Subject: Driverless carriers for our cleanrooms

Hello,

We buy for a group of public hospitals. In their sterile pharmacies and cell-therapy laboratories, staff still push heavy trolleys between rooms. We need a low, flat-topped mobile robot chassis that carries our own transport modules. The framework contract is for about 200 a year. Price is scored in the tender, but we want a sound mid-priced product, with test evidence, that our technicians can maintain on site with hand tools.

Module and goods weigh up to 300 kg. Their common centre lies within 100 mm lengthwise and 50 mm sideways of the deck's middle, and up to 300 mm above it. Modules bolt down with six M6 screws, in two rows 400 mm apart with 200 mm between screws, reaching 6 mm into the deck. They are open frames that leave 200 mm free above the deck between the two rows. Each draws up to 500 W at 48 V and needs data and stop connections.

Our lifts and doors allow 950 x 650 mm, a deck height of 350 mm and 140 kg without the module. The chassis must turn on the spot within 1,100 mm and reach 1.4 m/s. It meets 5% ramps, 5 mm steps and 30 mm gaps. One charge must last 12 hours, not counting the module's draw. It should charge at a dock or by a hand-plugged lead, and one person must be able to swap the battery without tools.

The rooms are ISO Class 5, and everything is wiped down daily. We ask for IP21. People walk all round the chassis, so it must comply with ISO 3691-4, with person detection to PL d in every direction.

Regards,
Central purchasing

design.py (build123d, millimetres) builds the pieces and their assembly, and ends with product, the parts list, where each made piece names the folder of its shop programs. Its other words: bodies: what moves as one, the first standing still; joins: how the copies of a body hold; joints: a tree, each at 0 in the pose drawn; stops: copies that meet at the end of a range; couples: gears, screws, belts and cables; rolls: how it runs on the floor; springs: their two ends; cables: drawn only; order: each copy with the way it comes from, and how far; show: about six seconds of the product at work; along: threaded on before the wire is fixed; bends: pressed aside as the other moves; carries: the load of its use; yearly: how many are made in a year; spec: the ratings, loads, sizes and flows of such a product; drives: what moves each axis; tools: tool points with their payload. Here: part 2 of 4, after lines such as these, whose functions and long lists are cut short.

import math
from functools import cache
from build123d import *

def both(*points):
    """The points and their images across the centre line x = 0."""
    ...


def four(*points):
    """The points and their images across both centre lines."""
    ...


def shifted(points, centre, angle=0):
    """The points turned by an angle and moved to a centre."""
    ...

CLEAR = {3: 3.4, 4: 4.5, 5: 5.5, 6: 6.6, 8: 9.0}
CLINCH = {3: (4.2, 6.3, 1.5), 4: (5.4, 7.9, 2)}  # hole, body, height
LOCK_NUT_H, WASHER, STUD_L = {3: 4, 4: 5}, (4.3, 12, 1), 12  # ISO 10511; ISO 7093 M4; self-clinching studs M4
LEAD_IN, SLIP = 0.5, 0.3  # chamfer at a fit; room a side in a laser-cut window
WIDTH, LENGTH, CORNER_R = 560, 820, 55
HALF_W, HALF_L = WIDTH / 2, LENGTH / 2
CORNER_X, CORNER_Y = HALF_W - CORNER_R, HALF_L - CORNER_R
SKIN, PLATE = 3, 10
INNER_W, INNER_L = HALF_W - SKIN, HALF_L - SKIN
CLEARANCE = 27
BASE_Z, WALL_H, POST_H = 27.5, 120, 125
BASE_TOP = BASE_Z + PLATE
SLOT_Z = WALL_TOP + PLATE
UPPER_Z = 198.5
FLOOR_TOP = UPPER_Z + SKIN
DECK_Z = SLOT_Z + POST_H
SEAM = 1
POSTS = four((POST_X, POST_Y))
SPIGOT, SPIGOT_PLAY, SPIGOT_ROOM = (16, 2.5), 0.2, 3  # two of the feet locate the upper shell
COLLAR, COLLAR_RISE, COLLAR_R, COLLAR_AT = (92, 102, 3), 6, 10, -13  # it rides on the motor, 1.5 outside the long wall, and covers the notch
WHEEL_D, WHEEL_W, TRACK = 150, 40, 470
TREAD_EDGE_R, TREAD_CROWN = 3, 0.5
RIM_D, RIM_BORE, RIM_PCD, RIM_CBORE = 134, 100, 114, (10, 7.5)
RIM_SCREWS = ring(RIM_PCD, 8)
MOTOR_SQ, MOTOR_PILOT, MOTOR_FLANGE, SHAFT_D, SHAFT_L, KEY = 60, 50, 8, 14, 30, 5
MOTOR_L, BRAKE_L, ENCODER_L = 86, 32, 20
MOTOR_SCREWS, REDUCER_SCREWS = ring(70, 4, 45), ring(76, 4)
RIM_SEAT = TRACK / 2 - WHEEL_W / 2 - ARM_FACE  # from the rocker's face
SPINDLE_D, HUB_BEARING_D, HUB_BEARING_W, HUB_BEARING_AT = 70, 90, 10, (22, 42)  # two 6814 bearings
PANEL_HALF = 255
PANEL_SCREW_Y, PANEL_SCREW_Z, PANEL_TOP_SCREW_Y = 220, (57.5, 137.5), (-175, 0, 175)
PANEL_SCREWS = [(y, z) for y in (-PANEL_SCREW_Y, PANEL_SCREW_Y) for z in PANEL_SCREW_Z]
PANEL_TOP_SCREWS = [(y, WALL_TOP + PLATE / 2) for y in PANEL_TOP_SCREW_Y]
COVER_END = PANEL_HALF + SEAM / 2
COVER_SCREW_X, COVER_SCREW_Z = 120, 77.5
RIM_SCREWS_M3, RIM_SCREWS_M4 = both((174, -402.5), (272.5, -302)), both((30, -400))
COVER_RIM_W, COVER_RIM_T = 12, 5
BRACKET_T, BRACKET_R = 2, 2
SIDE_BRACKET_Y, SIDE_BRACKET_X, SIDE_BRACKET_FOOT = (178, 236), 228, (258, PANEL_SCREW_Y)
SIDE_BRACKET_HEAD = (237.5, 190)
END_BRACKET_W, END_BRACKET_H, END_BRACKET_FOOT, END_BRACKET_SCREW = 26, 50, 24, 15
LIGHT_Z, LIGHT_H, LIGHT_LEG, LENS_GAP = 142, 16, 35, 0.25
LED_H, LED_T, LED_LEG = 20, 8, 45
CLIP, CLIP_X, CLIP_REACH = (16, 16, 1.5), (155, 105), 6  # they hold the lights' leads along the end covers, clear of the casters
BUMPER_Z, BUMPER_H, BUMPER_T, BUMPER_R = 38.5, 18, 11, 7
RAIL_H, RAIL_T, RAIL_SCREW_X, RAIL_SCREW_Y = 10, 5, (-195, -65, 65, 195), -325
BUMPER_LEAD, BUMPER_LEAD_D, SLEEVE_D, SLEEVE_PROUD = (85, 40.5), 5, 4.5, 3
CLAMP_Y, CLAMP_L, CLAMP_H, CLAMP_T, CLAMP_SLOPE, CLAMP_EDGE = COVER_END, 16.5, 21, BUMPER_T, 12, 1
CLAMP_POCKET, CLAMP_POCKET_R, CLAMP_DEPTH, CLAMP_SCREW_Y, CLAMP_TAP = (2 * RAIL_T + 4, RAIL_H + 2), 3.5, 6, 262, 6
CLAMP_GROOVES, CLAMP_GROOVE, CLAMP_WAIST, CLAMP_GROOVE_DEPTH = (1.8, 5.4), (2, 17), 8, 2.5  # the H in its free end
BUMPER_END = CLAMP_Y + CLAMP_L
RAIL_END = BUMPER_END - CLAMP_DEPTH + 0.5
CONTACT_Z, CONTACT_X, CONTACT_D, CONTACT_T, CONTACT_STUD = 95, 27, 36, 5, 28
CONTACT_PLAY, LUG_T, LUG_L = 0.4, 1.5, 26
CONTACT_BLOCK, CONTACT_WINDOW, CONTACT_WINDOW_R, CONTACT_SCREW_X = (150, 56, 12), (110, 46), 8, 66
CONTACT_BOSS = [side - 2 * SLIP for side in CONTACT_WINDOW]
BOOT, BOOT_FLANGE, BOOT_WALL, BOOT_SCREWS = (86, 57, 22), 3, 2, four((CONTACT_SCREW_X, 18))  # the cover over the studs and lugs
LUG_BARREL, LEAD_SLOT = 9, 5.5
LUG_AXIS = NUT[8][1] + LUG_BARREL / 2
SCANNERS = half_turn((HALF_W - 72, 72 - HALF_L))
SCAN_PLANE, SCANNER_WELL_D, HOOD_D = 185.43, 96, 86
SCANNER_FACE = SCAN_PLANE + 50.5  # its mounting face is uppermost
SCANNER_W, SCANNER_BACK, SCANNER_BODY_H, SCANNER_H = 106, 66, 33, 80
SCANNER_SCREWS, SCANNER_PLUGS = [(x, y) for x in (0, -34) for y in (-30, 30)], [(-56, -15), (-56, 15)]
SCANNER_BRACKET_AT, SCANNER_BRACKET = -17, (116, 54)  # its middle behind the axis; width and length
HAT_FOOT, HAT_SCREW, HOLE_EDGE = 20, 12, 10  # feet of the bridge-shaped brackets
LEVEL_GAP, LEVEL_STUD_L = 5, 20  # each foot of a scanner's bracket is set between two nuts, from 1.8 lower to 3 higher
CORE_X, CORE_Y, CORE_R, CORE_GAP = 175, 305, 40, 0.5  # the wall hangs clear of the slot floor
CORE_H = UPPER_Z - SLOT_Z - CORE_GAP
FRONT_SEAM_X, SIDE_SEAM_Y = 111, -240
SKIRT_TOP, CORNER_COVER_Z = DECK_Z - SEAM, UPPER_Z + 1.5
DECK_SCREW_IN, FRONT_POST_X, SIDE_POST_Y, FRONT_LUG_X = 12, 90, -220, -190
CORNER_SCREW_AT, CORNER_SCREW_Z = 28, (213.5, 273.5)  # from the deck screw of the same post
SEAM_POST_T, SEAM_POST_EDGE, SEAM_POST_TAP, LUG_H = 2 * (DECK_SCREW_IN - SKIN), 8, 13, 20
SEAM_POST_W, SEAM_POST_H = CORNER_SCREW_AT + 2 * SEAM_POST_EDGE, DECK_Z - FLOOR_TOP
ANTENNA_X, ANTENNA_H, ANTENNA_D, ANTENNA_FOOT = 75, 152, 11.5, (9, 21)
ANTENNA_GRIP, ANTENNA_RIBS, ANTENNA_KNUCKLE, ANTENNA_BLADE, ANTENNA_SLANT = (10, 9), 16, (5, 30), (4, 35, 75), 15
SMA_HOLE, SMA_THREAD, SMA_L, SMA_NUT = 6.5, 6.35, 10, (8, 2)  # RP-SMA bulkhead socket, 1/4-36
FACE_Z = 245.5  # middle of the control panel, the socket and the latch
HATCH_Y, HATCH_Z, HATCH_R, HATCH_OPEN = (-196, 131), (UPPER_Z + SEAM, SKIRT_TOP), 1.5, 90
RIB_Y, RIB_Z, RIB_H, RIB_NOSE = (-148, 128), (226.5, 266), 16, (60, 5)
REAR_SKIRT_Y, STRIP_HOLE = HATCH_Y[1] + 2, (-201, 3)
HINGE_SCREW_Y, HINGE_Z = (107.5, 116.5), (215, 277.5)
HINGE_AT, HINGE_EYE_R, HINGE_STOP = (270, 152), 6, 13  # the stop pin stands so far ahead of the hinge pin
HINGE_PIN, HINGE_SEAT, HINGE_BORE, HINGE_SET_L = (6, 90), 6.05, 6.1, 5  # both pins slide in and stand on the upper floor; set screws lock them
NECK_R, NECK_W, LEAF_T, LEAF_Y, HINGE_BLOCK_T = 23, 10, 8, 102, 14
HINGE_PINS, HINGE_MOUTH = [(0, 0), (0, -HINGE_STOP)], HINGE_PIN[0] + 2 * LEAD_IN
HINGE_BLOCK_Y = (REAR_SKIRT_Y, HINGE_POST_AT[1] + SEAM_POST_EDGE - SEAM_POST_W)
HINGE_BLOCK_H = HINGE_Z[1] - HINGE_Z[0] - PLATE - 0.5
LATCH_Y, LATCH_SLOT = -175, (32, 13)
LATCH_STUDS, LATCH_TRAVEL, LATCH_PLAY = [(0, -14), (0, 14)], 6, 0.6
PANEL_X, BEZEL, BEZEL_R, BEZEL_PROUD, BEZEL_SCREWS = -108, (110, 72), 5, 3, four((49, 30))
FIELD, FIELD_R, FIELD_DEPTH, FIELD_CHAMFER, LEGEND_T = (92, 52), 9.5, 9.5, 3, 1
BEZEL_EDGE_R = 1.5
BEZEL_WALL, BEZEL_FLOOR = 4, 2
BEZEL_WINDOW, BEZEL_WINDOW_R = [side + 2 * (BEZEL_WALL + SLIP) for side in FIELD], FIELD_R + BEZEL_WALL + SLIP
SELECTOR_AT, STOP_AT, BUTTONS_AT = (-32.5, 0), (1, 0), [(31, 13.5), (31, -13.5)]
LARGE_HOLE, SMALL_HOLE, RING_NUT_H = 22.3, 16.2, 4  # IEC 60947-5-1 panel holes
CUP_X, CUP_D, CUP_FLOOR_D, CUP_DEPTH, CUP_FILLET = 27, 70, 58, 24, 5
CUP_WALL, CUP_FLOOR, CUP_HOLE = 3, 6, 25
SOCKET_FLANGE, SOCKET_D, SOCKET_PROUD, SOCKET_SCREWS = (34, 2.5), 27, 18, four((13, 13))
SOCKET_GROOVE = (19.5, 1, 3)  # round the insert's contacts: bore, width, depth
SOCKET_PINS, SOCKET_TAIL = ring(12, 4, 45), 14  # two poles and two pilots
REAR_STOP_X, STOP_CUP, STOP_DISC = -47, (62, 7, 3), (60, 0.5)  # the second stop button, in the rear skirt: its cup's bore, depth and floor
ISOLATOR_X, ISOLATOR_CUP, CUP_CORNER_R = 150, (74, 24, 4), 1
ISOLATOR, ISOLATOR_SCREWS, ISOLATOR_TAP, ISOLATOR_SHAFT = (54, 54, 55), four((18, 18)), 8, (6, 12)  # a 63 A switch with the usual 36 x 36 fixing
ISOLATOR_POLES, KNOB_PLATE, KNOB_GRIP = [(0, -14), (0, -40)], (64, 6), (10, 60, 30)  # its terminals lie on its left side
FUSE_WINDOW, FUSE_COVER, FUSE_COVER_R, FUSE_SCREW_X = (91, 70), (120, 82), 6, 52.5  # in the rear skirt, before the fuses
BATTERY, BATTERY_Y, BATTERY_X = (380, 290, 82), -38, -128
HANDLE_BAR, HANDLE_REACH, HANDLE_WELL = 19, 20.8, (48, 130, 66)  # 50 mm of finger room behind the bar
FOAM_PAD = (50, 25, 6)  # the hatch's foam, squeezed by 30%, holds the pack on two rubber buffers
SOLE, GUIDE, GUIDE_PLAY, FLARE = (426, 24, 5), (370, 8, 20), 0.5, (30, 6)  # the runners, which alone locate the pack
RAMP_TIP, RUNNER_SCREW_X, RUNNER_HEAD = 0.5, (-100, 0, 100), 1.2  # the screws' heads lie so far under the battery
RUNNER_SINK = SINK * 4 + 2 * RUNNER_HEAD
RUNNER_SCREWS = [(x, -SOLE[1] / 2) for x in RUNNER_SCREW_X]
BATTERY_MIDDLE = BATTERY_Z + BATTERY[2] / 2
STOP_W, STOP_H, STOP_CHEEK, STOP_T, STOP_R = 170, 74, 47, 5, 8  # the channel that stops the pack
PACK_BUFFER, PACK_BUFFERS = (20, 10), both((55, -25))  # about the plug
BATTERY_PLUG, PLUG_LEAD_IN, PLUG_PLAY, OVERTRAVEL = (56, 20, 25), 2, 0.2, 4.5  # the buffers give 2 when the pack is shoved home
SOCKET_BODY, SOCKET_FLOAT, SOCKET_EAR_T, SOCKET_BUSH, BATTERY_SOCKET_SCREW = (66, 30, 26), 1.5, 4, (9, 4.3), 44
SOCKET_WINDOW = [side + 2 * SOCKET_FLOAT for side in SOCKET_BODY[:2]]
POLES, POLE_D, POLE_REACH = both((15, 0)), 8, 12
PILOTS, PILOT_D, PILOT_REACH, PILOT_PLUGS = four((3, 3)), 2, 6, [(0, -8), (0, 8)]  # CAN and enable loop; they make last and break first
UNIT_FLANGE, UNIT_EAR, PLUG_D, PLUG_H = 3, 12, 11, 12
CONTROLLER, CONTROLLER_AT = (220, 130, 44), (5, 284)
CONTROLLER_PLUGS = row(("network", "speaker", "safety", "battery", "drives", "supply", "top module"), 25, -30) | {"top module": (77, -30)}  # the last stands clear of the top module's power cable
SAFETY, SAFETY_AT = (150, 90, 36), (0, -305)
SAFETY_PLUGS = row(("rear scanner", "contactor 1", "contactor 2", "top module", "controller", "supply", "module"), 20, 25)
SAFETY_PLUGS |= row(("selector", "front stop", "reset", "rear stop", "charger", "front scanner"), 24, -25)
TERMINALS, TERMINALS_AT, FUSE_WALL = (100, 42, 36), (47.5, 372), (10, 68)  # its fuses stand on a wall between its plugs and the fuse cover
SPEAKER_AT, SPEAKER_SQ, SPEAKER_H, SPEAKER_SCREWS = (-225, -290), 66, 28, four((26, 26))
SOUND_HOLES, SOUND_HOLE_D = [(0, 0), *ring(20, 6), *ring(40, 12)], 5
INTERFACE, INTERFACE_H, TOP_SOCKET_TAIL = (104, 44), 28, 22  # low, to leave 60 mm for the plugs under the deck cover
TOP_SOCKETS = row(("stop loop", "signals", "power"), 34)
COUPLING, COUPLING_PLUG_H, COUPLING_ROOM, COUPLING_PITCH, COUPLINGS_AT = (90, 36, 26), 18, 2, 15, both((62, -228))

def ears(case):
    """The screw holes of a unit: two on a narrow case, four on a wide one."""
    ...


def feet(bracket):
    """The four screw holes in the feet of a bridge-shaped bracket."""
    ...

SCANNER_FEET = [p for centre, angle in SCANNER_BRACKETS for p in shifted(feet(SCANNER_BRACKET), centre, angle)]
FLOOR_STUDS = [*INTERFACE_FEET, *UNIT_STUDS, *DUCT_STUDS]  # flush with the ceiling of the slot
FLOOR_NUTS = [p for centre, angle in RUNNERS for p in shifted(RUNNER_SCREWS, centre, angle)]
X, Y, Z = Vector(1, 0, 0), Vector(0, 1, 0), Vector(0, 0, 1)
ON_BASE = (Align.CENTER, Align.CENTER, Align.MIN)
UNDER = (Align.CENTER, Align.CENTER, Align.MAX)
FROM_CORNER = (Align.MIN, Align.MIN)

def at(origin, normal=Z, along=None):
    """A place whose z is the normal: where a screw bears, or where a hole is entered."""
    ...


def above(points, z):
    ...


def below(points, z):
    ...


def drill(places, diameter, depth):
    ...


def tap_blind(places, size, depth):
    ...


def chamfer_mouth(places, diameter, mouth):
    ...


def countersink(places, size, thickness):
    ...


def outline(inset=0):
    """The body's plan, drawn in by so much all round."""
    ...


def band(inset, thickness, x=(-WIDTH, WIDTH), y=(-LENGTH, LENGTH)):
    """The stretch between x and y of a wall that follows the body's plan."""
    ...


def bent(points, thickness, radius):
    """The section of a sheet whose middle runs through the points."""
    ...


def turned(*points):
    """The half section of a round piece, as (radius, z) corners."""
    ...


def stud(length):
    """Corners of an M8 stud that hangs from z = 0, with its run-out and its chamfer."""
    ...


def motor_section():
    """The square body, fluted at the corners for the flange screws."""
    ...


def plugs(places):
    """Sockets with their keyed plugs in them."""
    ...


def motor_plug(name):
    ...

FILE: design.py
@cache
def make_motor_housing():
    with BuildPart() as housing:
        with BuildSketch():
            RectangleRounded(MOTOR_SQ, MOTOR_SQ, 5)
            with Locations(*MOTOR_SCREWS):
                Circle(CLEAR[5] / 2, mode=Mode.SUBTRACT)
        extrude(amount=-MOTOR_FLANGE)
        extrude(motor_section(), -MOTOR_L)
        Cylinder(MOTOR_PILOT / 2 - 0.01, 3, align=ON_BASE)
        plugs([motor_plug("power")])
        revolve(turned((0, 3), (7.55, 3), (7.55, -3), (16, -3), (16, -12), (26, -12), (26, -74), (16, -74), (16, -83), (7.55, -83), (7.55, -MOTOR_L), (0, -MOTOR_L)),
                Axis.Z, mode=Mode.SUBTRACT)
    return housing.part


@cache
def make_motor_stator():
    with BuildPart() as stator:
        revolve(turned((17, -15), (24, -15), (24, -23), (26, -23), (26, -63), (24, -63), (24, -71), (17, -71), (17, -63), (15, -63), (15, -23), (17, -23)), Axis.Z)
    return stator.part


@cache
def make_motor_rotor():
    end = -MOTOR_L - BRAKE_L - 10
    with BuildPart() as rotor:
        revolve(turned((0, SHAFT_L), (SHAFT_D / 2 - LEAD_IN, SHAFT_L), (SHAFT_D / 2, SHAFT_L - LEAD_IN), (SHAFT_D / 2, 3), (7.48, 3), (7.48, -12.1), (9.5, -12.1), (9.5, -23),
                       (14.5, -23), (14.5, -63), (9.5, -63), (9.5, -73.9), (7.48, -73.9), (7.48, -92), (20, -92), (20, -96), (5, -96), (5, end), (0, end)), Axis.Z)
        with BuildSketch(Plane.YZ):
            with Locations((0, SHAFT_L - 12)):
                SlotOverall(20, KEY, rotation=90)
        extrude(amount=SHAFT_D / 2 + 2)
    return rotor.part


def ball_bearing(bore, outside, width):
    """A sealed bearing in one piece, on z = 0."""
    a, b, step = bore / 2, outside / 2, (outside - bore) / 7
    with BuildPart() as bearing:
        revolve(turned((a, 0), (a + step, 0), (a + step, 0.5), (b - step, 0.5), (b - step, 0), (b, 0), (b, width), (b - step, width), (b - step, width - 0.5),
                       (a + step, width - 0.5), (a + step, width), (a, width)), Axis.Z)
    return bearing.part


@cache
def make_motor_bearing():
    return ball_bearing(15, 32, 9)


@cache
def make_motor_brake():
    with BuildPart() as brake:
        extrude(Plane.XY.offset(-MOTOR_L) * motor_section(), -BRAKE_L)
        plugs([motor_plug("brake")])
        revolve(turned((0, -MOTOR_L), (8, -MOTOR_L), (8, -91.8), (21, -91.8), (21, -96.2), (6, -96.2), (6, -MOTOR_L - BRAKE_L), (0, -MOTOR_L - BRAKE_L)), Axis.Z, mode=Mode.SUBTRACT)
    return brake.part


@cache
def make_motor_encoder():
    with BuildPart() as encoder:
        extrude(Plane.XY.offset(-MOTOR_L - BRAKE_L) * motor_section(), -ENCODER_L)
        plugs([motor_plug("encoder"), motor_plug("safe encoder")])
        drill(above([(0, 0)], -MOTOR_L - BRAKE_L), 10.4, 11)
    return encoder.part


@cache
def make_motor_collar():
    """Sheet rubber, stretched over the motor's body against the heads of its screws."""
    with BuildPart() as collar:
        with BuildSketch():
            with Locations((0, COLLAR_RISE)):
                RectangleRounded(*COLLAR[:2], COLLAR_R)
            add(motor_section(), mode=Mode.SUBTRACT)
        extrude(amount=COLLAR[2])
    return collar.part


# ---- Planetary hub reducer and wheel, from the rocker's outer face at z = 0
@cache
def make_reducer_carrier():
    r, pilot, last = SPINDLE_D / 2, MOTOR_PILOT / 2 - 0.01, HUB_BEARING_AT[1] + HUB_BEARING_W
    with BuildPart() as carrier:
        revolve(turned((14.1, -10), (pilot - LEAD_IN, -10), (pilot, LEAD_IN - 10), (pilot, 0), (46, 0), (46, 11), (r + 2, 11), (r + 2, HUB_BEARING_AT[0]), (r, HUB_BEARING_AT[0]),
                       (r, last), (r + 2, last), (r + 2, last + 3), (6.1, last + 3), (6.1, 18.2), (14.1, 18.2)), Axis.Z)
        drill(below(REDUCER_SCREWS, 0), 8, 11)
    return carrier.part


@cache
def make_reducer_sun():
    with BuildPart() as sun:
        revolve(turned((0, -9), (14, -9), (14, 18), (6, 18), (6, 55.2), (10, 55.2), (10, 57), (0, 57)), Axis.Z)
        with BuildSketch(Plane.XY.offset(-9)):
            Circle(SHAFT_D / 2)
            Rectangle(SHAFT_D / 2 + 2.3, KEY, align=(Align.MIN, Align.CENTER))
        extrude(amount=25, mode=Mode.SUBTRACT)
    return sun.part


@cache
def make_reducer_hub():
    seat, r, end = HUB_BEARING_D / 2 + 0.02, RIM_BORE / 2 - 0.02, RIM_SEAT + WHEEL_W + 1
    inner, outer = HUB_BEARING_AT[0] + HUB_BEARING_W + 0.05, HUB_BEARING_AT[1] - 0.05
    with BuildPart() as hub:
        revolve(turned((seat, 12), (r, 12), (r, RIM_SEAT - 8), (63, RIM_SEAT - 8), (63, RIM_SEAT), (r, RIM_SEAT), (r, end - 1), (r - 1, end), (0, end), (0, 58), (seat, 58), (seat, outer), (seat - 3, outer),
                       (seat - 3, inner), (seat, inner)), Axis.Z)
        drill(above(RIM_SCREWS, RIM_SEAT), 5, 8)
    return hub.part


@cache
def make_hub_bearing():
    return ball_bearing(SPINDLE_D, HUB_BEARING_D, HUB_BEARING_W)


@cache
def make_hub_seal():
    lip, seat = SPINDLE_D / 2 + 1.6, HUB_BEARING_D / 2 + 0.02
    with BuildPart() as seal:
        revolve(turned((seat, 13), (seat, 20), (seat - 1.5, 20), (seat - 1.5, 15), (lip + 2, 15), (lip + 1.5, 19), (lip, 18), (lip + 0.8, 13)), Axis.Z)
    return seal.part


@cache
def make_wheel_rim():
    """Its outside is knurled to key the tread."""
    with BuildPart() as rim:
        with BuildSketch():
            Circle(RIM_D / 2)
            Circle(RIM_BORE / 2, mode=Mode.SUBTRACT)
        extrude(amount=WHEEL_W / 2, both=True)
        chamfer(rim.edges().filter_by(GeomType.CIRCLE).group_by(Edge.radius)[0], LEAD_IN)
        drill(above(RIM_SCREWS, WHEEL_W / 2), CLEAR[5], WHEEL_W)
        drill(above(RIM_SCREWS, WHEEL_W / 2), *RIM_CBORE)
    return rim.part


@cache
def make_tread():
    r, half = WHEEL_D / 2, WHEEL_W / 2
    with BuildPart() as tread:
        with BuildSketch(Plane.XZ) as section:
            with BuildLine():
                Polyline((r - TREAD_CROWN, half), (RIM_D / 2, half), (RIM_D / 2, -half), (r - TREAD_CROWN, -half))
                ThreePointArc((r - TREAD_CROWN, -half), (r, 0), (r - TREAD_CROWN, half))
            make_face()
            fillet(section.vertices().group_by(Axis.X)[-1], TREAD_EDGE_R)
        revolve(axis=Axis.Z)
    return tread.part


# ---- Lower covers, lights and bumpers; the curved ones are drawn in their place at the front
def light_bar(height, inset, thickness):
    """A round-ended bar that wraps a corner, about the centre of that corner's radius."""
    outer = CORNER_R - inset
    with BuildPart() as bar:
        extrude(Pos(-CORNER_X, CORNER_Y) * band(inset, thickness, (CORNER_X - LIGHT_LEG, WIDTH), (-LENGTH, LIGHT_LEG - CORNER_Y)), height / 2, both=True)
        with Locations(at((-LIGHT_LEG, -outer, 0), -Y), at((outer, LIGHT_LEG, 0), X)):
            Cylinder(height / 2, thickness, align=UNDER)
    return bar.part


LIGHTS = [Location((x, y, LIGHT_Z), (0, 0, angle)) for (x, y), angle in zip(four((CORNER_X, CORNER_Y)), (0, -90, 90, 180))]
COVER_SCREWS = [at((x, -HALF_L, COVER_SCREW_Z), -Y) for x in (-COVER_SCREW_X, COVER_SCREW_X)]
RAIL_SCREWS = [at((x, -INNER_L, BUMPER_Z), Y) for x in RAIL_SCREW_X] + [at((side * INNER_W, RAIL_SCREW_Y, BUMPER_Z), -side * X) for side in (1, -1)]
CLAMP_SCREWS = [at((side * INNER_W, -CLAMP_SCREW_Y, BUMPER_Z), -side * X) for side in (1, -1)]
BUMPER_EXIT = at((BUMPER_LEAD[0], -HALF_L, BUMPER_LEAD[1]), Y)
CONTACT_SCREWS = [at((x, -HALF_L, CONTACT_Z), -Y) for x in (-CONTACT_SCREW_X, CONTACT_SCREW_X)]


@cache
def make_front_cover():
    with BuildPart() as cover:
        extrude(Plane.XY.offset(CLEARANCE) * band(0, SKIN, y=(-LENGTH, -COVER_END)), SLOT_Z - CLEARANCE)
        with Locations(*LIGHTS[:2]):
            add(light_bar(LIGHT_H, -1, SKIN + 2), mode=Mode.SUBTRACT)
        countersink(COVER_SCREWS, 4, SKIN)
        countersink(RAIL_SCREWS + CLAMP_SCREWS, 3, SKIN)
        drill([BUMPER_EXIT * Pos(0, 0, SKIN)], BUMPER_LEAD_D, SKIN)
    return cover.part


@cache
def make_rear_cover():
    with BuildPart() as cover:
        add(make_front_cover())
        with BuildSketch(Plane.XZ.offset(HALF_L)):
            with Locations((0, CONTACT_Z)):
                RectangleRounded(*CONTACT_WINDOW, CONTACT_WINDOW_R)
        extrude(amount=-SKIN, mode=Mode.SUBTRACT)
        countersink(CONTACT_SCREWS, 4, SKIN)
    return cover.part


@cache
def make_cover_rim():
    with BuildPart() as rim:
        extrude(band(SKIN, COVER_RIM_W, y=(-LENGTH, -COVER_END - SKIN)), COVER_RIM_T)
        drill(above(RIM_SCREWS_M3, COVER_RIM_T), 3, COVER_RIM_T)
        drill(above(RIM_SCREWS_M4, COVER_RIM_T), 4, COVER_RIM_T)
    return rim.part


@cache
def make_side_panel():
    with BuildPart() as panel:
        with BuildSketch():
            with Locations((SEAM / 2 - PANEL_HALF, CLEARANCE)):
                Rectangle(2 * PANEL_HALF - SEAM, SLOT_Z - CLEARANCE, align=FROM_CORNER)
        extrude(amount=SKIN)
        countersink(above(PANEL_SCREWS + PANEL_TOP_SCREWS, SKIN), 4, SKIN)
    return panel.part


@cache
def make_side_bracket():
    """A channel that is the same either way up, in its place at the rear left, about its middle height."""
    flange, web = (WALL_H - BRACKET_T) / 2, INNER_W - BRACKET_T / 2
    with BuildPart() as bracket:
        section = bent([(SIDE_BRACKET_X, -flange), (web, -flange), (web, flange), (SIDE_BRACKET_X, flange)], BRACKET_T, BRACKET_R)
        extrude(Plane.XZ.offset(-SIDE_BRACKET_Y[0]) * section, SIDE_BRACKET_Y[1] - SIDE_BRACKET_Y[0], dir=Y)
        drill(above([SIDE_BRACKET_HEAD], WALL_H / 2), CLINCH[3][0], WALL_H)
        drill(above([SIDE_BRACKET_FOOT], WALL_H / 2), CLINCH[4][0], WALL_H)
        drill([at((INNER_W, PANEL_SCREW_Y, z - BASE_TOP - WALL_H / 2), X) for z in PANEL_SCREW_Z], CLINCH[4][0], BRACKET_T)
    return bracket.part


@cache
def make_end_bracket():
    """An angle with its heel at the origin and its foot toward +y."""
    mid = BRACKET_T / 2
    with BuildPart() as bracket:
        extrude(Plane.YZ * bent([(END_BRACKET_FOOT, mid), (mid, mid), (mid, END_BRACKET_H)], BRACKET_T, BRACKET_R), END_BRACKET_W / 2, both=True)
        drill(above([(0, END_BRACKET_SCREW)], BRACKET_T), CLEAR[5], BRACKET_T)
        drill([at((0, 0, COVER_SCREW_Z - BASE_TOP), -Y)], CLINCH[4][0], BRACKET_T)
    return bracket.part


@cache
def make_light_lens():
    return light_bar(LIGHT_H - 2 * LENS_GAP, 0, SKIN)


@cache
def make_led_strip():
    with BuildPart() as strip:
        extrude(Pos(-CORNER_X, CORNER_Y) * band(SKIN, LED_T, (CORNER_X - LED_LEG, WIDTH), (-LENGTH, LED_LEG - CORNER_Y)), LED_H / 2, both=True)
    return strip.part


@cache
def make_cable_clip():
    """It sticks on at z = 0; the lead runs along x."""
    with BuildPart() as clip:
        Box(*CLIP, align=ON_BASE)
        Box(8, 7, CLIP_REACH + 3.5, align=ON_BASE)
        drill([at((4, 0, CLIP_REACH), X)], 3.6, 8)
        with Locations((0, 0, CLIP_REACH)):
            Box(8, 2, 4, align=ON_BASE, mode=Mode.SUBTRACT)
    return clip.part


@cache
def make_bumper_rail():
    with BuildPart() as rail:
        extrude(Plane.XY.offset(BUMPER_Z) * band(-RAIL_T, RAIL_T, y=(-LENGTH, -RAIL_END)), RAIL_H / 2, both=True)
        drill(RAIL_SCREWS, 3, SKIN + RAIL_T)
        drill([BUMPER_EXIT], SLEEVE_D, RAIL_T)
    return rail.part


@cache
def make_bumper():
    with BuildPart() as bumper:
        extrude(Plane.XY.offset(BUMPER_Z) * outline(-BUMPER_T), BUMPER_H / 2, both=True)
        fillet(bumper.edges().filter_by(Axis.Z, reverse=True), BUMPER_R)
        extrude(Plane.XY.offset(BUMPER_Z) * band(-BUMPER_T - 1, BUMPER_T + 1, y=(-LENGTH, -BUMPER_END)), BUMPER_H, both=True, mode=Mode.INTERSECT)
        extrude(Plane.XY.offset(BUMPER_Z) * outline(-RAIL_T), RAIL_H / 2, both=True, mode=Mode.SUBTRACT)
        extrude(Plane.XY.offset(BUMPER_Z) * outline(-RAIL_T - 3), 3, both=True, mode=Mode.SUBTRACT)  # the switch chamber
        with Locations(BUMPER_EXIT * Pos(0, 0, SKIN + SLEEVE_PROUD)):
            Cylinder(SLEEVE_D / 2, SLEEVE_PROUD + SKIN + BUMPER_T - 2, align=UNDER)  # the sleeve that takes its lead through the cover
    return bumper.part


@cache
def make_bumper_clamp():
    """Its back lies at x = 0; the end of the bumper's rail enters from +z, and the rubber butts on it. Its face falls toward the side panel."""
    nose = CLAMP_T - CLAMP_L * math.tan(math.radians(CLAMP_SLOPE))
    with BuildPart() as clamp:
        with BuildSketch(Plane.XZ):
            Polygon((0, 0), (nose, 0), (CLAMP_T, CLAMP_L), (0, CLAMP_L), align=None)
        extrude(amount=CLAMP_H / 2, both=True)
        chamfer(clamp.faces().sort_by(Axis.X)[-1].edges().filter_by(Axis.Y, reverse=True), CLAMP_EDGE)
        with BuildSketch(Plane.XY.offset(CLAMP_L)):
            RectangleRounded(*CLAMP_POCKET, CLAMP_POCKET_R)
        extrude(amount=-CLAMP_DEPTH, mode=Mode.SUBTRACT)
        with BuildSketch():
            with Locations(*[(x, 0) for x in CLAMP_GROOVES]):
                SlotOverall(CLAMP_GROOVE[1], CLAMP_GROOVE[0], rotation=90)
            with Locations((sum(CLAMP_GROOVES) / 2, 0)):
                Rectangle(CLAMP_GROOVES[1] - CLAMP_GROOVES[0], CLAMP_WAIST)
        extrude(amount=CLAMP_GROOVE_DEPTH, mode=Mode.SUBTRACT)
        tap_blind([at((0, 0, CLAMP_SCREW_Y - CLAMP_Y), -X)], 3, CLAMP_TAP)
    return clamp.part


@cache
def make_contact_block():
    """The flange bears on the inside of the rear cover at z = 0."""
    with BuildPart() as block:
        Box(*CONTACT_BLOCK, align=UNDER)
        with BuildSketch():
            RectangleRounded(*CONTACT_BOSS, CONTACT_WINDOW_R)
        extrude(amount=SKIN)
        drill(above(both((CONTACT_X, 0)), SKIN), CONTACT_D, CONTACT_T)
        drill(above(both((CONTACT_X, 0)), SKIN), CLEAR[8], SKIN + CONTACT_BLOCK[2])
        drill(above(both((CONTACT_SCREW_X, 0)) + BOOT_SCREWS, 0), 4, CONTACT_BLOCK[2])
    return block.part

@cache
def make_contact_cover():
    """Its flange lies on the back of the contact block at z = 0, and two slots pass over the leads."""
    length, width, height = BOOT
    with BuildPart() as cover:
        Box(CONTACT_BLOCK[0], width, BOOT_FLANGE, align=ON_BASE)
        Box(*BOOT, align=ON_BASE)
        fillet(cover.edges().group_by(Axis.Z)[-1], BOOT_WALL)
        Box(length - 2 * BOOT_WALL, width - 2 * BOOT_WALL, height - BOOT_WALL, align=ON_BASE, mode=Mode.SUBTRACT)
        with BuildSketch(Plane.XZ.offset(-width / 2)):
            with Locations(*both((CONTACT_X, 0))):
                SlotCenterToCenter(2 * LUG_AXIS, LEAD_SLOT, rotation=90)
        extrude(amount=BOOT_WALL, mode=Mode.SUBTRACT)
        drill(above(BOOT_SCREWS, BOOT_FLANGE), CLEAR[4], BOOT_FLANGE)
    return cover.part


@cache
def make_charging_contact():
    r = (CONTACT_D - CONTACT_PLAY) / 2
    with BuildPart() as contact:
        revolve(turned(*stud(CONTACT_STUD), (r, 0), (r, CONTACT_T - LEAD_IN), (r - LEAD_IN, CONTACT_T), (0, CONTACT_T)), Axis.Z)
    return contact.part


@cache
def make_cable_lug():
    with BuildPart() as lug:
        with BuildSketch():
            Circle(7.5)
            Rectangle(LUG_BARREL, LUG_L - 10, align=(Align.CENTER, Align.MIN))
            Circle(8.4 / 2, mode=Mode.SUBTRACT)
        extrude(amount=LUG_T)
        with Locations(at((0, LUG_L, LUG_BARREL / 2), Y)):
            Cylinder(LUG_BARREL / 2, 14, align=UNDER)
    return lug.part


# ---- Upper shell, a weldment; the skirts are drawn in their place
@cache
def make_upper_floor():
    with BuildPart() as floor:
        with BuildSketch():
            add(outline(SKIN))
            for points, diameter in ((POSTS[:1], SPIGOT[0] + SPIGOT_PLAY), (POSTS[1::2], SPIGOT[0] + SPIGOT_ROOM), (SCANNERS, SCANNER_WELL_D), (FLOOR_NUTS, CLINCH[4][0]),
                                     (FLOOR_STUDS + SCANNER_FEET, 4), (shifted(SOUND_HOLES, SPEAKER_AT), SOUND_HOLE_D)):
                with Locations(*points):
                    Circle(diameter / 2, mode=Mode.SUBTRACT)
            with Locations(POSTS[2]):
                SlotOverall(SPIGOT[0] + SPIGOT_ROOM, SPIGOT[0] + SPIGOT_PLAY, rotation=90, mode=Mode.SUBTRACT)
            with Locations(*COUPLINGS_AT):
                RectangleRounded(*[side + 2 * COUPLING_ROOM for side in COUPLING[:2]], 3 + COUPLING_ROOM, mode=Mode.SUBTRACT)
        extrude(amount=SKIN)
    return floor.part


@cache
def make_core_wall():
    """Half of the wall that closes the slot behind the scanners' fields."""
    x, y = CORE_X - SKIN / 2, SKIN / 2 - CORE_Y
    with BuildPart() as wall:
        extrude(bent([(-x, -SEAM / 2), (-x, y), (x, y), (x, -SEAM / 2)], SKIN, CORE_R - SKIN), CORE_H, dir=Z)
    return wall.part


def skirt(x, y, bottom=UPPER_Z, top=SKIRT_TOP):
    extrude(Plane.XY.offset(bottom) * band(0, SKIN, x, y), top - bottom)


@cache
def make_front_skirt():
    with BuildPart() as part:
        skirt((-WIDTH, FRONT_SEAM_X - SEAM / 2), (-LENGTH, -SIDE_SEAM_Y - SEAM / 2))
        with BuildSketch(Plane.XZ.offset(HALF_L)):
            with Locations((PANEL_X, FACE_Z)):
                RectangleRounded(*BEZEL_WINDOW, BEZEL_WINDOW_R)
            with Locations(*shifted(BEZEL_SCREWS, (PANEL_X, FACE_Z))):
                Circle(CLEAR[3] / 2)
            with Locations((CUP_X, FACE_Z)):
                Circle(CUP_D / 2)
        extrude(amount=-SKIN, mode=Mode.SUBTRACT)
    return part.part


FUSE_COVER_AT, FUSE_SCREWS = (TERMINALS_AT[0], FACE_Z), both((FUSE_SCREW_X, 0))


@cache
def make_rear_skirt():
    with BuildPart() as part:
        skirt((SEAM / 2 - FRONT_SEAM_X, WIDTH), (REAR_SKIRT_Y, LENGTH))
        with BuildSketch(Plane.XZ.offset(-HALF_L)):
            with Locations(FUSE_COVER_AT):
                RectangleRounded(*FUSE_WINDOW, FUSE_COVER_R)
                with Locations(*FUSE_SCREWS):
                    Circle(CLINCH[4][0] / 2)
            for x, cup in ((REAR_STOP_X, STOP_CUP), (ISOLATOR_X, ISOLATOR_CUP)):
                with Locations((x, FACE_Z)):
                    Circle(cup[0] / 2)
        extrude(amount=SKIN, mode=Mode.SUBTRACT)
    return part.part


@cache
def make_fuse_cover():
    with BuildPart() as cover:
        with BuildSketch():
            RectangleRounded(*FUSE_COVER, FUSE_COVER_R)
        extrude(amount=SKIN)
        countersink(above(FUSE_SCREWS, SKIN), 4, SKIN)
    return cover.part


@cache
def make_latch_strip():
    start = SIDE_SEAM_Y + SEAM / 2
    with BuildPart() as strip:
        with BuildSketch():
            with Locations((start, UPPER_Z)):
                Rectangle(HATCH_Y[0] - SEAM - start, SKIRT_TOP - UPPER_Z, align=FROM_CORNER)
            with Locations((STRIP_HOLE[0], FACE_Z)):
                Circle(STRIP_HOLE[1] / 2, mode=Mode.SUBTRACT)
        extrude(amount=SKIN)
    return strip.part


CORNER_SCREWS = [at((FRONT_POST_X + CORNER_SCREW_AT, -HALF_L, z), -Y) for z in CORNER_SCREW_Z] + [at((HALF_W, SIDE_POST_Y - CORNER_SCREW_AT, z), X) for z in CORNER_SCREW_Z]


@cache
def make_corner_cover():
    with BuildPart() as cover:
        skirt((FRONT_SEAM_X + SEAM / 2, WIDTH), (-LENGTH, SIDE_SEAM_Y - SEAM / 2), CORNER_COVER_Z, DECK_Z)
        countersink(CORNER_SCREWS, 4, SKIN)
    return cover.part


def seam_post_holes():
    return [at((CORNER_SCREW_AT, SEAM_POST_T / 2, z - FLOOR_TOP), Y) for z in CORNER_SCREW_Z]


@cache
def make_hinge_post():
    """Stands under a deck screw and reaches toward +x, to brace the hinge block."""
    with BuildPart() as post:
        with Locations((CORNER_SCREW_AT / 2, 0)):
            Box(SEAM_POST_W, SEAM_POST_T, SEAM_POST_H, align=ON_BASE)
        tap_blind(above([(0, 0)], SEAM_POST_H), 4, SEAM_POST_TAP)
    return post.part


@cache
def make_seam_post():
    """The same post, with the threads for a corner cover."""
    with BuildPart() as post:
        add(make_hinge_post())
        drill(seam_post_holes(), 4, SEAM_POST_T)
    return post.part


@cache
def make_deck_lug():
    with BuildPart() as lug:
        Box(SEAM_POST_T, SEAM_POST_T, LUG_H, align=UNDER)
        tap_blind(above([(0, 0)], 0), 4, SEAM_POST_TAP)
    return lug.part


@cache
def make_socket_cup():
    """Its mouth lies on the back of a skirt at z = 0."""
    depth = CUP_DEPTH - SKIN
    mouth = CUP_D / 2
    with BuildPart() as cup:
        with BuildSketch(Plane.XZ) as section:
            Polygon((CUP_HOLE / 2, -depth - CUP_FLOOR), (mouth + CUP_WALL, -depth - CUP_FLOOR), (mouth + CUP_WALL, 0), (mouth, 0), (CUP_FLOOR_D / 2, -depth), (CUP_HOLE / 2, -depth), align=None)
            fillet(section.vertices().filter_by(lambda v: v.X == CUP_FLOOR_D / 2), CUP_FILLET)
        revolve(axis=Axis.Z)
        drill(above(SOCKET_SCREWS, -depth), 3, CUP_FLOOR)
    return cup.part


def flat_cup(bore, depth, floor):
    """A cup for a control, with z = 0 on its floor; its mouth lies on the back of a skirt."""
    mouth, outside = depth - SKIN, bore / 2 + CUP_WALL
    with BuildSketch(Plane.XZ) as section:
        Polygon((LARGE_HOLE / 2, -floor), (outside, -floor), (outside, mouth), (bore / 2, mouth), (bore / 2, 0), (LARGE_HOLE / 2, 0), align=None)
        fillet(section.vertices().filter_by(lambda v: (v.X, v.Y) == (bore / 2, 0)), CUP_CORNER_R)
    revolve(Plane.XZ * section.sketch_local, Axis.Z)


@cache
def make_stop_cup():
    with BuildPart() as cup:
        flat_cup(*STOP_CUP)
    return cup.part


@cache
def make_isolator_cup():
    with BuildPart() as cup:
        flat_cup(*ISOLATOR_CUP)
        drill(above(ISOLATOR_SCREWS, 0), CLEAR[4], ISOLATOR_CUP[2])
    return cup.part


# ---- Battery hatch
HINGE_SCREWS = [(y, z) for z in HINGE_Z for y in HINGE_SCREW_Y]


@cache
def make_hatch():
    with BuildPart() as hatch:
        with BuildSketch():
            with Locations((HATCH_Y[0], HATCH_Z[0])):
                RectangleRounded(HATCH_Y[1] - HATCH_Y[0], HATCH_Z[1] - HATCH_Z[0], HATCH_R, align=FROM_CORNER)
            with Locations((LATCH_Y, FACE_Z)):
                SlotOverall(*LATCH_SLOT, mode=Mode.SUBTRACT)
        extrude(amount=SKIN)
        countersink(above(HINGE_SCREWS, SKIN), 3, SKIN)
    return hatch.part


@cache
def make_hatch_rib():
    """Its edge at x = 0 lies on the hatch; it tapers toward the latch."""
    with BuildPart() as rib:
        with BuildSketch() as plan:
            Polygon((0, RIB_Y[0]), (0, RIB_Y[1]), (-RIB_H, RIB_Y[1]), (-RIB_H, RIB_Y[0] + RIB_NOSE[0]), (-RIB_NOSE[1], RIB_Y[0]), align=None)
            fillet(plan.vertices().filter_by(lambda v: v.X < 0), 3)
        extrude(amount=SKIN)
    return rib.part


def hinge_leaf_holes():
    return [at((INNER_W - HINGE_AT[0], y - HINGE_AT[1], PLATE / 2), X) for y in HINGE_SCREW_Y]


@cache
def make_hinge_arm():
    """A gooseneck about its pin; the spoke meets the stop pin when the hatch stands open."""
    face, middle = INNER_W - HINGE_AT[0], NECK_R + NECK_W / 2
    spoke = -90 - math.degrees(math.asin((NECK_W + HINGE_PIN[0]) / 2 / HINGE_STOP)) - HATCH_OPEN
    with BuildPart() as arm:
        with BuildSketch():
            with BuildLine():
                neck = CenterArc((0, 0), middle, spoke, -90 - spoke)
            trace(line_width=NECK_W)
            with Locations(neck @ 0):
                Circle(NECK_W / 2)
            Rectangle(middle, NECK_W, rotation=spoke, align=(Align.MIN, Align.CENTER))
            Circle(HINGE_EYE_R)
            with Locations((face - LEAF_T, LEAF_Y - HINGE_AT[1])):
                Rectangle(LEAF_T, HINGE_AT[1] - NECK_R - LEAF_Y, align=FROM_CORNER)
        extrude(amount=PLATE)
        drill(above([(0, 0)], PLATE), HINGE_BORE, PLATE)
        chamfer_mouth(above([(0, 0)], PLATE), HINGE_BORE, HINGE_MOUTH)
        drill(hinge_leaf_holes(), 3, LEAF_T)
    return arm.part


HINGE_BLOCK = (HINGE_BLOCK_T, HINGE_BLOCK_Y[1] - HINGE_BLOCK_Y[0])
HINGE_BLOCK_MIDDLE = (INNER_W - HINGE_AT[0] - HINGE_BLOCK_T / 2, sum(HINGE_BLOCK_Y) / 2 - HINGE_AT[1])
HINGE_SET_HOLES = [at((INNER_W - HINGE_AT[0] - HINGE_BLOCK_T, y, -HINGE_BLOCK_H / 2), -X) for _, y in HINGE_PINS]


@cache
def make_hinge_block():
    """About the hinge pin; it lies on the rear skirt and butts on the hinge post."""
    with BuildPart() as block:
        with Locations(HINGE_BLOCK_MIDDLE):
            Box(*HINGE_BLOCK, HINGE_BLOCK_H, align=UNDER)
        drill(above(HINGE_PINS, 0), HINGE_SEAT, HINGE_BLOCK_H)
        chamfer_mouth(above(HINGE_PINS, 0), HINGE_SEAT, HINGE_MOUTH)
        drill(HINGE_SET_HOLES, 4, HINGE_BLOCK_T / 2)
    return block.part


@cache
def make_latch_case():
    """A flush slide latch; z = 0 is the inside of the hatch, and the bolt shoots toward -x."""
    with BuildPart() as case:
        with Locations((1, 0)):
            Box(42, 19, 9, align=UNDER)
        Box(10, 36, 2, align=UNDER)
        with BuildSketch():
            SlotOverall(LATCH_SLOT[0] - 0.3, LATCH_SLOT[1] - 0.3)
        extrude(amount=SKIN)
        with BuildSketch(Plane.XY.offset(SKIN)):
            SlotOverall(LATCH_SLOT[0] - 1.5, LATCH_SLOT[1] - 1.5)
        extrude(amount=-SKIN - 1, mode=Mode.SUBTRACT)
        with Locations((-22, 0, -1)):
            Box(18 + LATCH_TRAVEL, 8.2, 5.2, align=(Align.MIN, Align.CENTER, Align.MAX), mode=Mode.SUBTRACT)
        with Locations((-16.2, 0, 0)):
            Box(LATCH_TRAVEL, 8.2, 1, align=(Align.MAX, Align.CENTER, Align.MAX), mode=Mode.SUBTRACT)
        drill(above(LATCH_STUDS, 0), CLEAR[3], 2)
    return case.part


@cache
def make_latch_bolt():
    with BuildPart() as bolt:
        with BuildSketch(Plane.XZ):
            Polygon((-4, -6.1), (-4, -1.1), (-8.6, -1.1), (-8.6, 2.5), (-13.6, 2.5), (-13.6, -1.1), (-22.4, -1.1), (-22.4, -LATCH_PLAY), (-26, -LATCH_PLAY),
                    (-26, -1.4), (-21, -6.1), align=None)
        extrude(amount=4, both=True)
    return bolt.part


@cache
def make_foam_pad():
    with BuildPart() as pad:
        Box(*FOAM_PAD, align=UNDER)
    return pad.part


# ---- Control panel; z = 0 is the face of the front skirt for the bezel, and of the legend plate for the controls
def control_holes():
    with BuildSketch() as holes:
        with Locations(SELECTOR_AT, STOP_AT):
            Circle(LARGE_HOLE / 2)
        with Locations(*BUTTONS_AT):
            Circle(SMALL_HOLE / 2)
    return holes.sketch


@cache
def make_panel_bezel():
    with BuildPart() as bezel:
        with BuildSketch():
            RectangleRounded(*BEZEL, BEZEL_R)
        extrude(amount=BEZEL_PROUD)
        fillet(bezel.edges().group_by(Axis.Z)[-1], BEZEL_EDGE_R)
        with BuildSketch():
            RectangleRounded(FIELD[0] + 2 * BEZEL_WALL, FIELD[1] + 2 * BEZEL_WALL, FIELD_R + BEZEL_WALL)
        extrude(amount=BEZEL_PROUD - FIELD_DEPTH - BEZEL_FLOOR)
        with BuildSketch(Plane.XY.offset(BEZEL_PROUD)):
            RectangleRounded(*FIELD, FIELD_R)
        extrude(amount=-FIELD_DEPTH, mode=Mode.SUBTRACT)
        chamfer(bezel.faces().sort_by(Axis.Z)[-1].inner_wires()[0].edges(), FIELD_CHAMFER)
        extrude(control_holes(), -FIELD_DEPTH - BEZEL_FLOOR, mode=Mode.SUBTRACT)
        drill(above(BEZEL_SCREWS, BEZEL_PROUD), CLEAR[3], BEZEL_PROUD)
    return bezel.part


@cache
def make_legend_plate():
    with BuildPart() as plate:
        with BuildSketch():
            RectangleRounded(FIELD[0] - 2 * SLIP, FIELD[1] - 2 * SLIP, FIELD_R)
            add(control_holes(), mode=Mode.SUBTRACT)
        extrude(amount=-LEGEND_T)
    return plate.part


def panel_part(thread, collar, collar_h, depth):
    """A collar on the panel, a threaded barrel through it and the contact block behind."""
    Cylinder(collar / 2, collar_h, align=ON_BASE)
    Cylinder(thread / 2, 12, align=UNDER)
    Cylinder(thread / 2 - 1.5, depth, align=UNDER)


@cache
def make_stop_switch():
    with BuildPart() as switch:
        panel_part(22, 33, 2, 32)
    return switch.part


@cache
def make_stop_mushroom():
    with BuildPart() as mushroom:
        revolve(turned((0, 2), (11, 2), (11, 5), (15, 6.5), (15, 14), (0, 14)), Axis.Z)
        fillet(mushroom.edges().sort_by(Axis.Z)[-1], 2)
    return mushroom.part


@cache
def make_stop_disc():
    """The yellow ground of the rear stop button."""
    with BuildPart() as disc:
        Cylinder(STOP_DISC[0] / 2, STOP_DISC[1], align=UNDER)
        drill(above([(0, 0)], 0), LARGE_HOLE, STOP_DISC[1])
    return disc.part


@cache
def make_selector():
    with BuildPart() as selector:
        panel_part(22, 26, 4, 32)
        chamfer(selector.edges().sort_by(Axis.Z)[-1], 1)
        with Locations((0, 0, 4)):
            Box(13, 12, 3, align=UNDER, mode=Mode.SUBTRACT)
            Box(3, 12, 3, align=UNDER)
    return selector.part


@cache
def make_button_body():
    with BuildPart() as body:
        panel_part(16, 19.5, 2.5, 32)
        chamfer(body.edges().sort_by(Axis.Z)[-1], 1)
        drill(above([(0, 0)], 2.5), 14, 2)
    return body.part


@cache
def make_button_cap():
    with BuildPart() as cap:
        with Locations((0, 0, 0.5)):
            Cylinder(6.9, 2.3, align=ON_BASE)
    return cap.part


@cache
def ring_nut(thread):
    with BuildPart() as nut:
        with BuildSketch():
            RegularPolygon(thread / 2 + 2.5, 8, major_radius=False, rotation=22.5)
            Circle(thread / 2, mode=Mode.SUBTRACT)
        extrude(amount=RING_NUT_H)
    return nut.part


@cache
def make_charging_socket():
    with BuildPart() as socket:
        with BuildSketch():
            RectangleRounded(SOCKET_FLANGE[0], SOCKET_FLANGE[0], 4)
            with Locations(*SOCKET_SCREWS):
                Circle(CLEAR[3] / 2, mode=Mode.SUBTRACT)
        extrude(amount=SOCKET_FLANGE[1])
        Cylinder(SOCKET_D / 2, SOCKET_PROUD, align=ON_BASE)
        Cylinder(CUP_HOLE / 2 - 0.5, SOCKET_TAIL, align=UNDER)
        drill(above([(0, 0)], SOCKET_PROUD), SOCKET_D - 1.5, 12)
        drill(above([(0, 0)], SOCKET_PROUD), 18, SOCKET_PROUD + SOCKET_TAIL)
    return socket.part


def socket_pin():
    with BuildPart() as pin:
        revolve(turned((0, 0), (1.5, 0), (1.5, -9), (2, -9), (2, -11), (0, -11)), Axis.Z)
    return pin.part


@cache
def make_socket_insert():
    r = (SOCKET_D - 1.5) / 2
    with BuildPart() as insert:
        revolve(turned((0, SOCKET_PROUD), (r, SOCKET_PROUD), (r, SOCKET_PROUD - 12), (9, SOCKET_PROUD - 12), (9, -SOCKET_TAIL), (11, -SOCKET_TAIL), (11, -SOCKET_TAIL - 2),
                       (0, -SOCKET_TAIL - 2)), Axis.Z)
        with BuildSketch(Plane.XY.offset(SOCKET_PROUD)):
            Circle(SOCKET_GROOVE[0] / 2 + SOCKET_GROOVE[1])
            Circle(SOCKET_GROOVE[0] / 2, mode=Mode.SUBTRACT)
        extrude(amount=-SOCKET_GROOVE[2], mode=Mode.SUBTRACT)
        with Locations(*above(SOCKET_PINS, SOCKET_PROUD)):
            add(socket_pin(), mode=Mode.SUBTRACT)
    return insert.part


@cache
def make_socket_contact():
    with BuildPart() as contact:
        add(socket_pin())
        drill(above([(0, 0)], 0), 1.2, 8)
    return contact.part


@cache
def make_antenna():
    """It stands on its socket's nut; z = 0 is the deck. A ribbed grip and a knuckle carry the rod, which two flats thin to a blade with a slanted tip."""
    (foot_d, foot_h), (grip_d, grip_h), (flat, sweep_from, sweep_to), r, seat = ANTENNA_FOOT, ANTENNA_GRIP, ANTENNA_BLADE, ANTENNA_D / 2, SMA_NUT[1]
    with BuildPart() as antenna:
        revolve(turned((0, seat), (grip_d / 2, seat), (grip_d / 2, grip_h), (foot_d / 2, grip_h), (foot_d / 2, foot_h), (r, foot_h), (r, ANTENNA_H), (0, ANTENNA_H)), Axis.Z)
        with BuildSketch():
            with PolarLocations(grip_d / 2, ANTENNA_RIBS):
                Circle(0.4)
        extrude(amount=grip_h, mode=Mode.SUBTRACT)
        with BuildSketch(Plane.XZ) as flats:
            with BuildLine():
                Polyline((r, sweep_from), (r + 1, sweep_from), (r + 1, ANTENNA_H), (flat, ANTENNA_H), (flat, sweep_to))
                TangentArc((flat, sweep_to), (r, sweep_from), tangent=(0, -1))
            make_face()
            mirror(about=Plane.YZ)
        extrude(flats.sketch, r, both=True, mode=Mode.SUBTRACT)
        split(bisect_by=Plane((0, r / 2, ANTENNA_H - 1), z_dir=Z.rotate(Axis.X, ANTENNA_SLANT)), keep=Keep.BOTTOM)
        fillet(antenna.faces().sort_by(Axis.Z)[-1].edges(), 1.5)
        with Locations((0, 1.5 - r, foot_h)):
            Box(ANTENNA_KNUCKLE[0], r, ANTENNA_KNUCKLE[1] - foot_h, align=(Align.CENTER, Align.MAX, Align.MIN), mode=Mode.SUBTRACT)
        drill(below([(0, 0)], seat), SMA_THREAD, SMA_L - SKIN - 1)
    return antenna.part


@cache
def make_antenna_socket():
    with BuildPart() as socket:
        with BuildSketch():
            RegularPolygon(4.5, 6, major_radius=False)
        extrude(amount=-2.5)
        Cylinder(SMA_THREAD / 2, SMA_L, align=ON_BASE)
        Cylinder(2.5, 10, align=UNDER)
    return socket.part


# ---- Scanners; z = 0 is the mounting face, and +x the middle of the field
@cache
def make_scanner_body():
    with BuildPart() as body:
        with BuildSketch() as plan:
            Circle(SCANNER_W / 2)
            Rectangle(SCANNER_BACK, SCANNER_W, align=(Align.MAX, Align.CENTER))
            fillet(plan.vertices().group_by(Axis.X)[0], 8)
        extrude(amount=-SCANNER_BODY_H)
        drill(above(SCANNER_SCREWS, 0), 5, 10)
        plugs(above(SCANNER_PLUGS, 0))
    return body.part


@cache
def make_scanner_hood():
    r = HOOD_D / 2
    with BuildPart() as hood:
        revolve(turned((0, -SCANNER_H), (r - 3, -SCANNER_H), (r, 3 - SCANNER_H), (r, -62), (r - 7, -SCANNER_BODY_H), (0, -SCANNER_BODY_H)), Axis.Z)
    return hood.part


def bridge(bracket, height):
    """A bridge-shaped bracket on z = 0, so high to its top."""
    leg, mid = (bracket[0] - BRACKET_T) / 2, BRACKET_T / 2
    toe = bracket[0] / 2 + HAT_FOOT
    section = bent([(-toe, mid), (-leg, mid), (-leg, height - mid), (leg, height - mid), (leg, mid), (toe, mid)], BRACKET_T, BRACKET_R)
    extrude(Plane.XZ * section, bracket[1] / 2, both=True)
    drill(above(feet(bracket), BRACKET_T), CLEAR[4], BRACKET_T)


SCANNER_FOOT_Z = FLOOR_TOP + LEVEL_GAP
SCANNER_BRACKET_H = SCANNER_FACE + BRACKET_T - SCANNER_FOOT_Z
SCANNER_BRACKET_HOLES = [(y, SCANNER_BRACKET_AT - x) for x, y in SCANNER_SCREWS]


@cache
def make_scanner_bracket():
    with BuildPart() as bracket:
        bridge(SCANNER_BRACKET, SCANNER_BRACKET_H)
        drill(above(SCANNER_BRACKET_HOLES, SCANNER_BRACKET_H), CLEAR[6], BRACKET_T)  # wide, to aim the scanner
    return bracket.part


@cache
def make_interface_panel():
    with BuildPart() as panel:
        bridge(INTERFACE, INTERFACE_H)
        drill(above(TOP_SOCKETS.values(), INTERFACE_H), SMALL_HOLE, BRACKET_T)
    return panel.part


ISOLATOR_TERMINALS = [at((ISOLATOR[0] / 2, y, z), X) for y, z in ISOLATOR_POLES]


@cache
def make_isolator():
    """Its face lies on the back of its cup at z = 0, and its square shaft reaches into the handle."""
    with BuildPart() as isolator:
        with BuildSketch():
            RectangleRounded(*ISOLATOR[:2], 4)
        extrude(amount=-ISOLATOR[2])
        Box(ISOLATOR_SHAFT[0], *ISOLATOR_SHAFT, align=ON_BASE)
        drill(above(ISOLATOR_SCREWS, 0), 4, ISOLATOR_TAP)
        plugs(ISOLATOR_TERMINALS)
    return isolator.part


@cache
def make_isolator_handle():
    """Its plate lies on the floor of the cup at z = 0; the grip swings over the screws' heads, and takes a padlock."""
    thick, long, high = KNOB_GRIP
    with BuildPart() as handle:
        Cylinder(KNOB_PLATE[0] / 2, KNOB_PLATE[1], align=ON_BASE)
        Cylinder(long / 4, high / 2, align=ON_BASE)
        with BuildSketch(Plane.XY.offset(high / 3)):
            SlotOverall(long, thick, rotation=90)
        extrude(amount=2 * high / 3)
        drill([at((thick / 2, long / 3, high - 7), X)], 8, thick)
        drill(above(ISOLATOR_SCREWS, KNOB_PLATE[1]), CLEAR[4], KNOB_PLATE[1])
        Box(ISOLATOR_SHAFT[0], *ISOLATOR_SHAFT, align=ON_BASE, mode=Mode.SUBTRACT)
    return handle.part


@cache
def make_top_socket():
    with BuildPart() as socket:
        panel_part(16, 20, 10, TOP_SOCKET_TAIL)
        drill(above([(0, 0)], 10), 13, 8)
    return socket.part


# ---- Battery
STOP_FACE = at((0, 0, BATTERY_MIDDLE - FLOOR_TOP), X)
STOP_THREADS = {4: [STOP_FACE * Pos(*point) for point in both((BATTERY_SOCKET_SCREW, 0))], 5: [STOP_FACE * Pos(*point) for point in PACK_BUFFERS]}


@cache
def make_battery_stop():
    """A channel that stands on the upper floor; its face lies at x = 0, toward the pack."""
    mid, side = STOP_T / 2, (STOP_W - STOP_T) / 2
    with BuildPart() as stop:
        extrude(bent([(-STOP_CHEEK, -side), (-mid, -side), (-mid, side), (-STOP_CHEEK, side)], STOP_T, STOP_R), STOP_H, dir=Z)
        with BuildSketch(Plane(STOP_FACE)):
            RectangleRounded(*SOCKET_WINDOW, 3)
        extrude(amount=-STOP_T, mode=Mode.SUBTRACT)
        for size, places in STOP_THREADS.items():
            drill(places, size, STOP_T)
    return stop.part


def guide_plan():
    """Corners of a runner's guide, anticlockwise from the middle of the face that leads the pack."""
    half = [(GUIDE[0] / 2 - FLARE[0], 0), (GUIDE[0] / 2, FLARE[1]), (GUIDE[0] / 2, GUIDE[1])]
    return [(0, 0), *half, *[(-x, y) for x, y in reversed(half)]]


@cache
def make_runner():
    """The same at both ends, so that it serves on either side: the sole ramps down to the sill and the guide flares."""
    half = [(SOLE[0] / 2, 0), (SOLE[0] / 2, RAMP_TIP), (GUIDE[0] / 2, SOLE[2])]
    with BuildPart() as runner:
        with BuildSketch(Plane.XZ.offset(-GUIDE[1])):
            Polygon(*half, *[(-x, z) for x, z in reversed(half)], align=None)
        extrude(amount=SOLE[1] + GUIDE[1])
        with BuildSketch():
            Polygon(*guide_plan()[1:], align=None)
        extrude(amount=GUIDE[2])
        drill(above(RUNNER_SCREWS, SOLE[2]), CLEAR[4], SOLE[2])
        chamfer_mouth(above(RUNNER_SCREWS, SOLE[2]), CLEAR[4], RUNNER_SINK)
    return runner.part


@cache
def make_battery():
    """About the middle of its inner end."""
    length, tip = BATTERY[0], -BATTERY_PLUG[2]
    with BuildPart() as battery:
        Box(*BATTERY, align=(Align.MIN, Align.CENTER, Align.CENTER))
        chamfer(battery.edges(), 2)
        with BuildSketch(Plane.YZ):
            RectangleRounded(*BATTERY_PLUG[:2], 3)
        extrude(amount=tip)
        chamfer(battery.faces().sort_by(Axis.X)[0].edges(), PLUG_LEAD_IN)
        for points, diameter, reach in ((POLES, POLE_D, POLE_REACH), (PILOTS, PILOT_D, PILOT_REACH)):
            drill([at((tip, y, z), -X) for y, z in points], diameter, reach + OVERTRAVEL)
        with BuildSketch(Plane.YZ.offset(length)):
            RectangleRounded(*HANDLE_WELL[1:], 10)
        extrude(amount=-HANDLE_WELL[0], mode=Mode.SUBTRACT)
        with BuildSketch():
            with Locations((length, 0)):
                RectangleRounded(2 * HANDLE_REACH, HANDLE_WELL[1] + 2 * HANDLE_BAR, 10)
                with Locations((HANDLE_REACH - HANDLE_BAR, 0)):
                    Rectangle(2 * HANDLE_REACH, HANDLE_WELL[1], align=(Align.MAX, Align.CENTER), mode=Mode.SUBTRACT)
        extrude(amount=HANDLE_BAR / 2, both=True)
        chamfer(battery.faces().sort_by(Axis.X)[-1].edges().filter_by(Axis.Y), 3)
    return battery.part


PACK_FACE = PACK_BUFFER[1] + STOP_T
PLUG_FACE = PACK_FACE - BATTERY_PLUG[2]
SOCKET_FLOOR = PLUG_FACE - OVERTRAVEL


@cache
def make_battery_socket():
    """Its ears float on the back of the stop at z = 0, and its mouth finds the pack's plug before the poles meet."""
    width, height, tail = SOCKET_BODY
    with BuildPart() as socket:
        Box(2 * BATTERY_SOCKET_SCREW + 16, height, SOCKET_EAR_T, align=UNDER)
        with BuildSketch(Plane.XY.offset(-tail)):
            RectangleRounded(width, height, 3)
        extrude(amount=tail + PACK_FACE - OVERTRAVEL)
        with BuildSketch(Plane.XY.offset(SOCKET_FLOOR)):
            RectangleRounded(*[side + 2 * PLUG_PLAY for side in BATTERY_PLUG[:2]], 3)
        extrude(amount=BATTERY_PLUG[2], mode=Mode.SUBTRACT)
        chamfer(socket.faces().sort_by(Axis.Z)[-1].inner_wires()[0].edges(), PLUG_LEAD_IN)
        drill(above(POLES, 0), POLE_D, tail)
        drill(above(PILOTS, SOCKET_FLOOR), PILOT_D, PILOT_REACH)
        drill(above(both((BATTERY_SOCKET_SCREW, 0)), 0), SOCKET_BUSH[0], SOCKET_EAR_T)
        plugs(below(PILOT_PLUGS, -tail))
    return socket.part


@cache
def make_socket_bush():
    """Rubber on a steel sleeve, which the screw clamps."""
    with BuildPart() as bush:
        Cylinder(SOCKET_BUSH[0] / 2, SOCKET_BUSH[1], align=ON_BASE)
        drill(below([(0, 0)], 0), WASHER[0], SOCKET_BUSH[1])
    return bush.part


@cache
def make_battery_pole():
    """A pin of the socket, caught in it between a collar and its crimp barrel."""
    r, tip, back = POLE_D / 2, PLUG_FACE + POLE_REACH, -SOCKET_BODY[2]
    with BuildPart() as pole:
        revolve(turned((0, tip), (r - 1, tip), (r, tip - 1), (r, SOCKET_FLOOR + 0.4), (r + 1, SOCKET_FLOOR + 0.4), (r + 1, SOCKET_FLOOR), (r, SOCKET_FLOOR), (r, back),
                       (PLUG_D / 2, back), (PLUG_D / 2, back - PLUG_H), (0, back - PLUG_H)), Axis.Z)
    return pole.part


@cache
def make_battery_pilot():
    with BuildPart() as pin:
        with Locations((0, 0, SOCKET_FLOOR - PILOT_REACH)):
            Cylinder(PILOT_D / 2, OVERTRAVEL + 2 * PILOT_REACH, align=ON_BASE)
        chamfer(pin.edges().sort_by(Axis.Z)[-1], LEAD_IN)
    return pin.part


# ---- Electrics
def unit(case, sockets, fins=0):
    """A case on a flange with an ear at each end, its plugs on top and cooling grooves along its sides."""
    length, width, height = case
    with BuildPart() as part:
        with BuildSketch():
            RectangleRounded(length + 2 * UNIT_EAR, width, 3)
            with Locations(*ears(case)):
                Circle(CLEAR[4] / 2, mode=Mode.SUBTRACT)
        extrude(amount=UNIT_FLANGE)
        with BuildSketch():
            RectangleRounded(length, width, 3)
        extrude(amount=height)
        if fins:
            with Locations(*[(0, side * width / 2, (k + 1.5) * height / (fins + 2)) for side in (1, -1) for k in range(fins)]):
                Box(length - 12, 8, 2.5, mode=Mode.SUBTRACT)
        if sockets:
            plugs(above(sockets.values(), height))
    return part.part

@cache
def make_controller():
    return unit(CONTROLLER, CONTROLLER_PLUGS, fins=5)


@cache
def make_safety_controller():
    return unit(SAFETY, SAFETY_PLUGS)
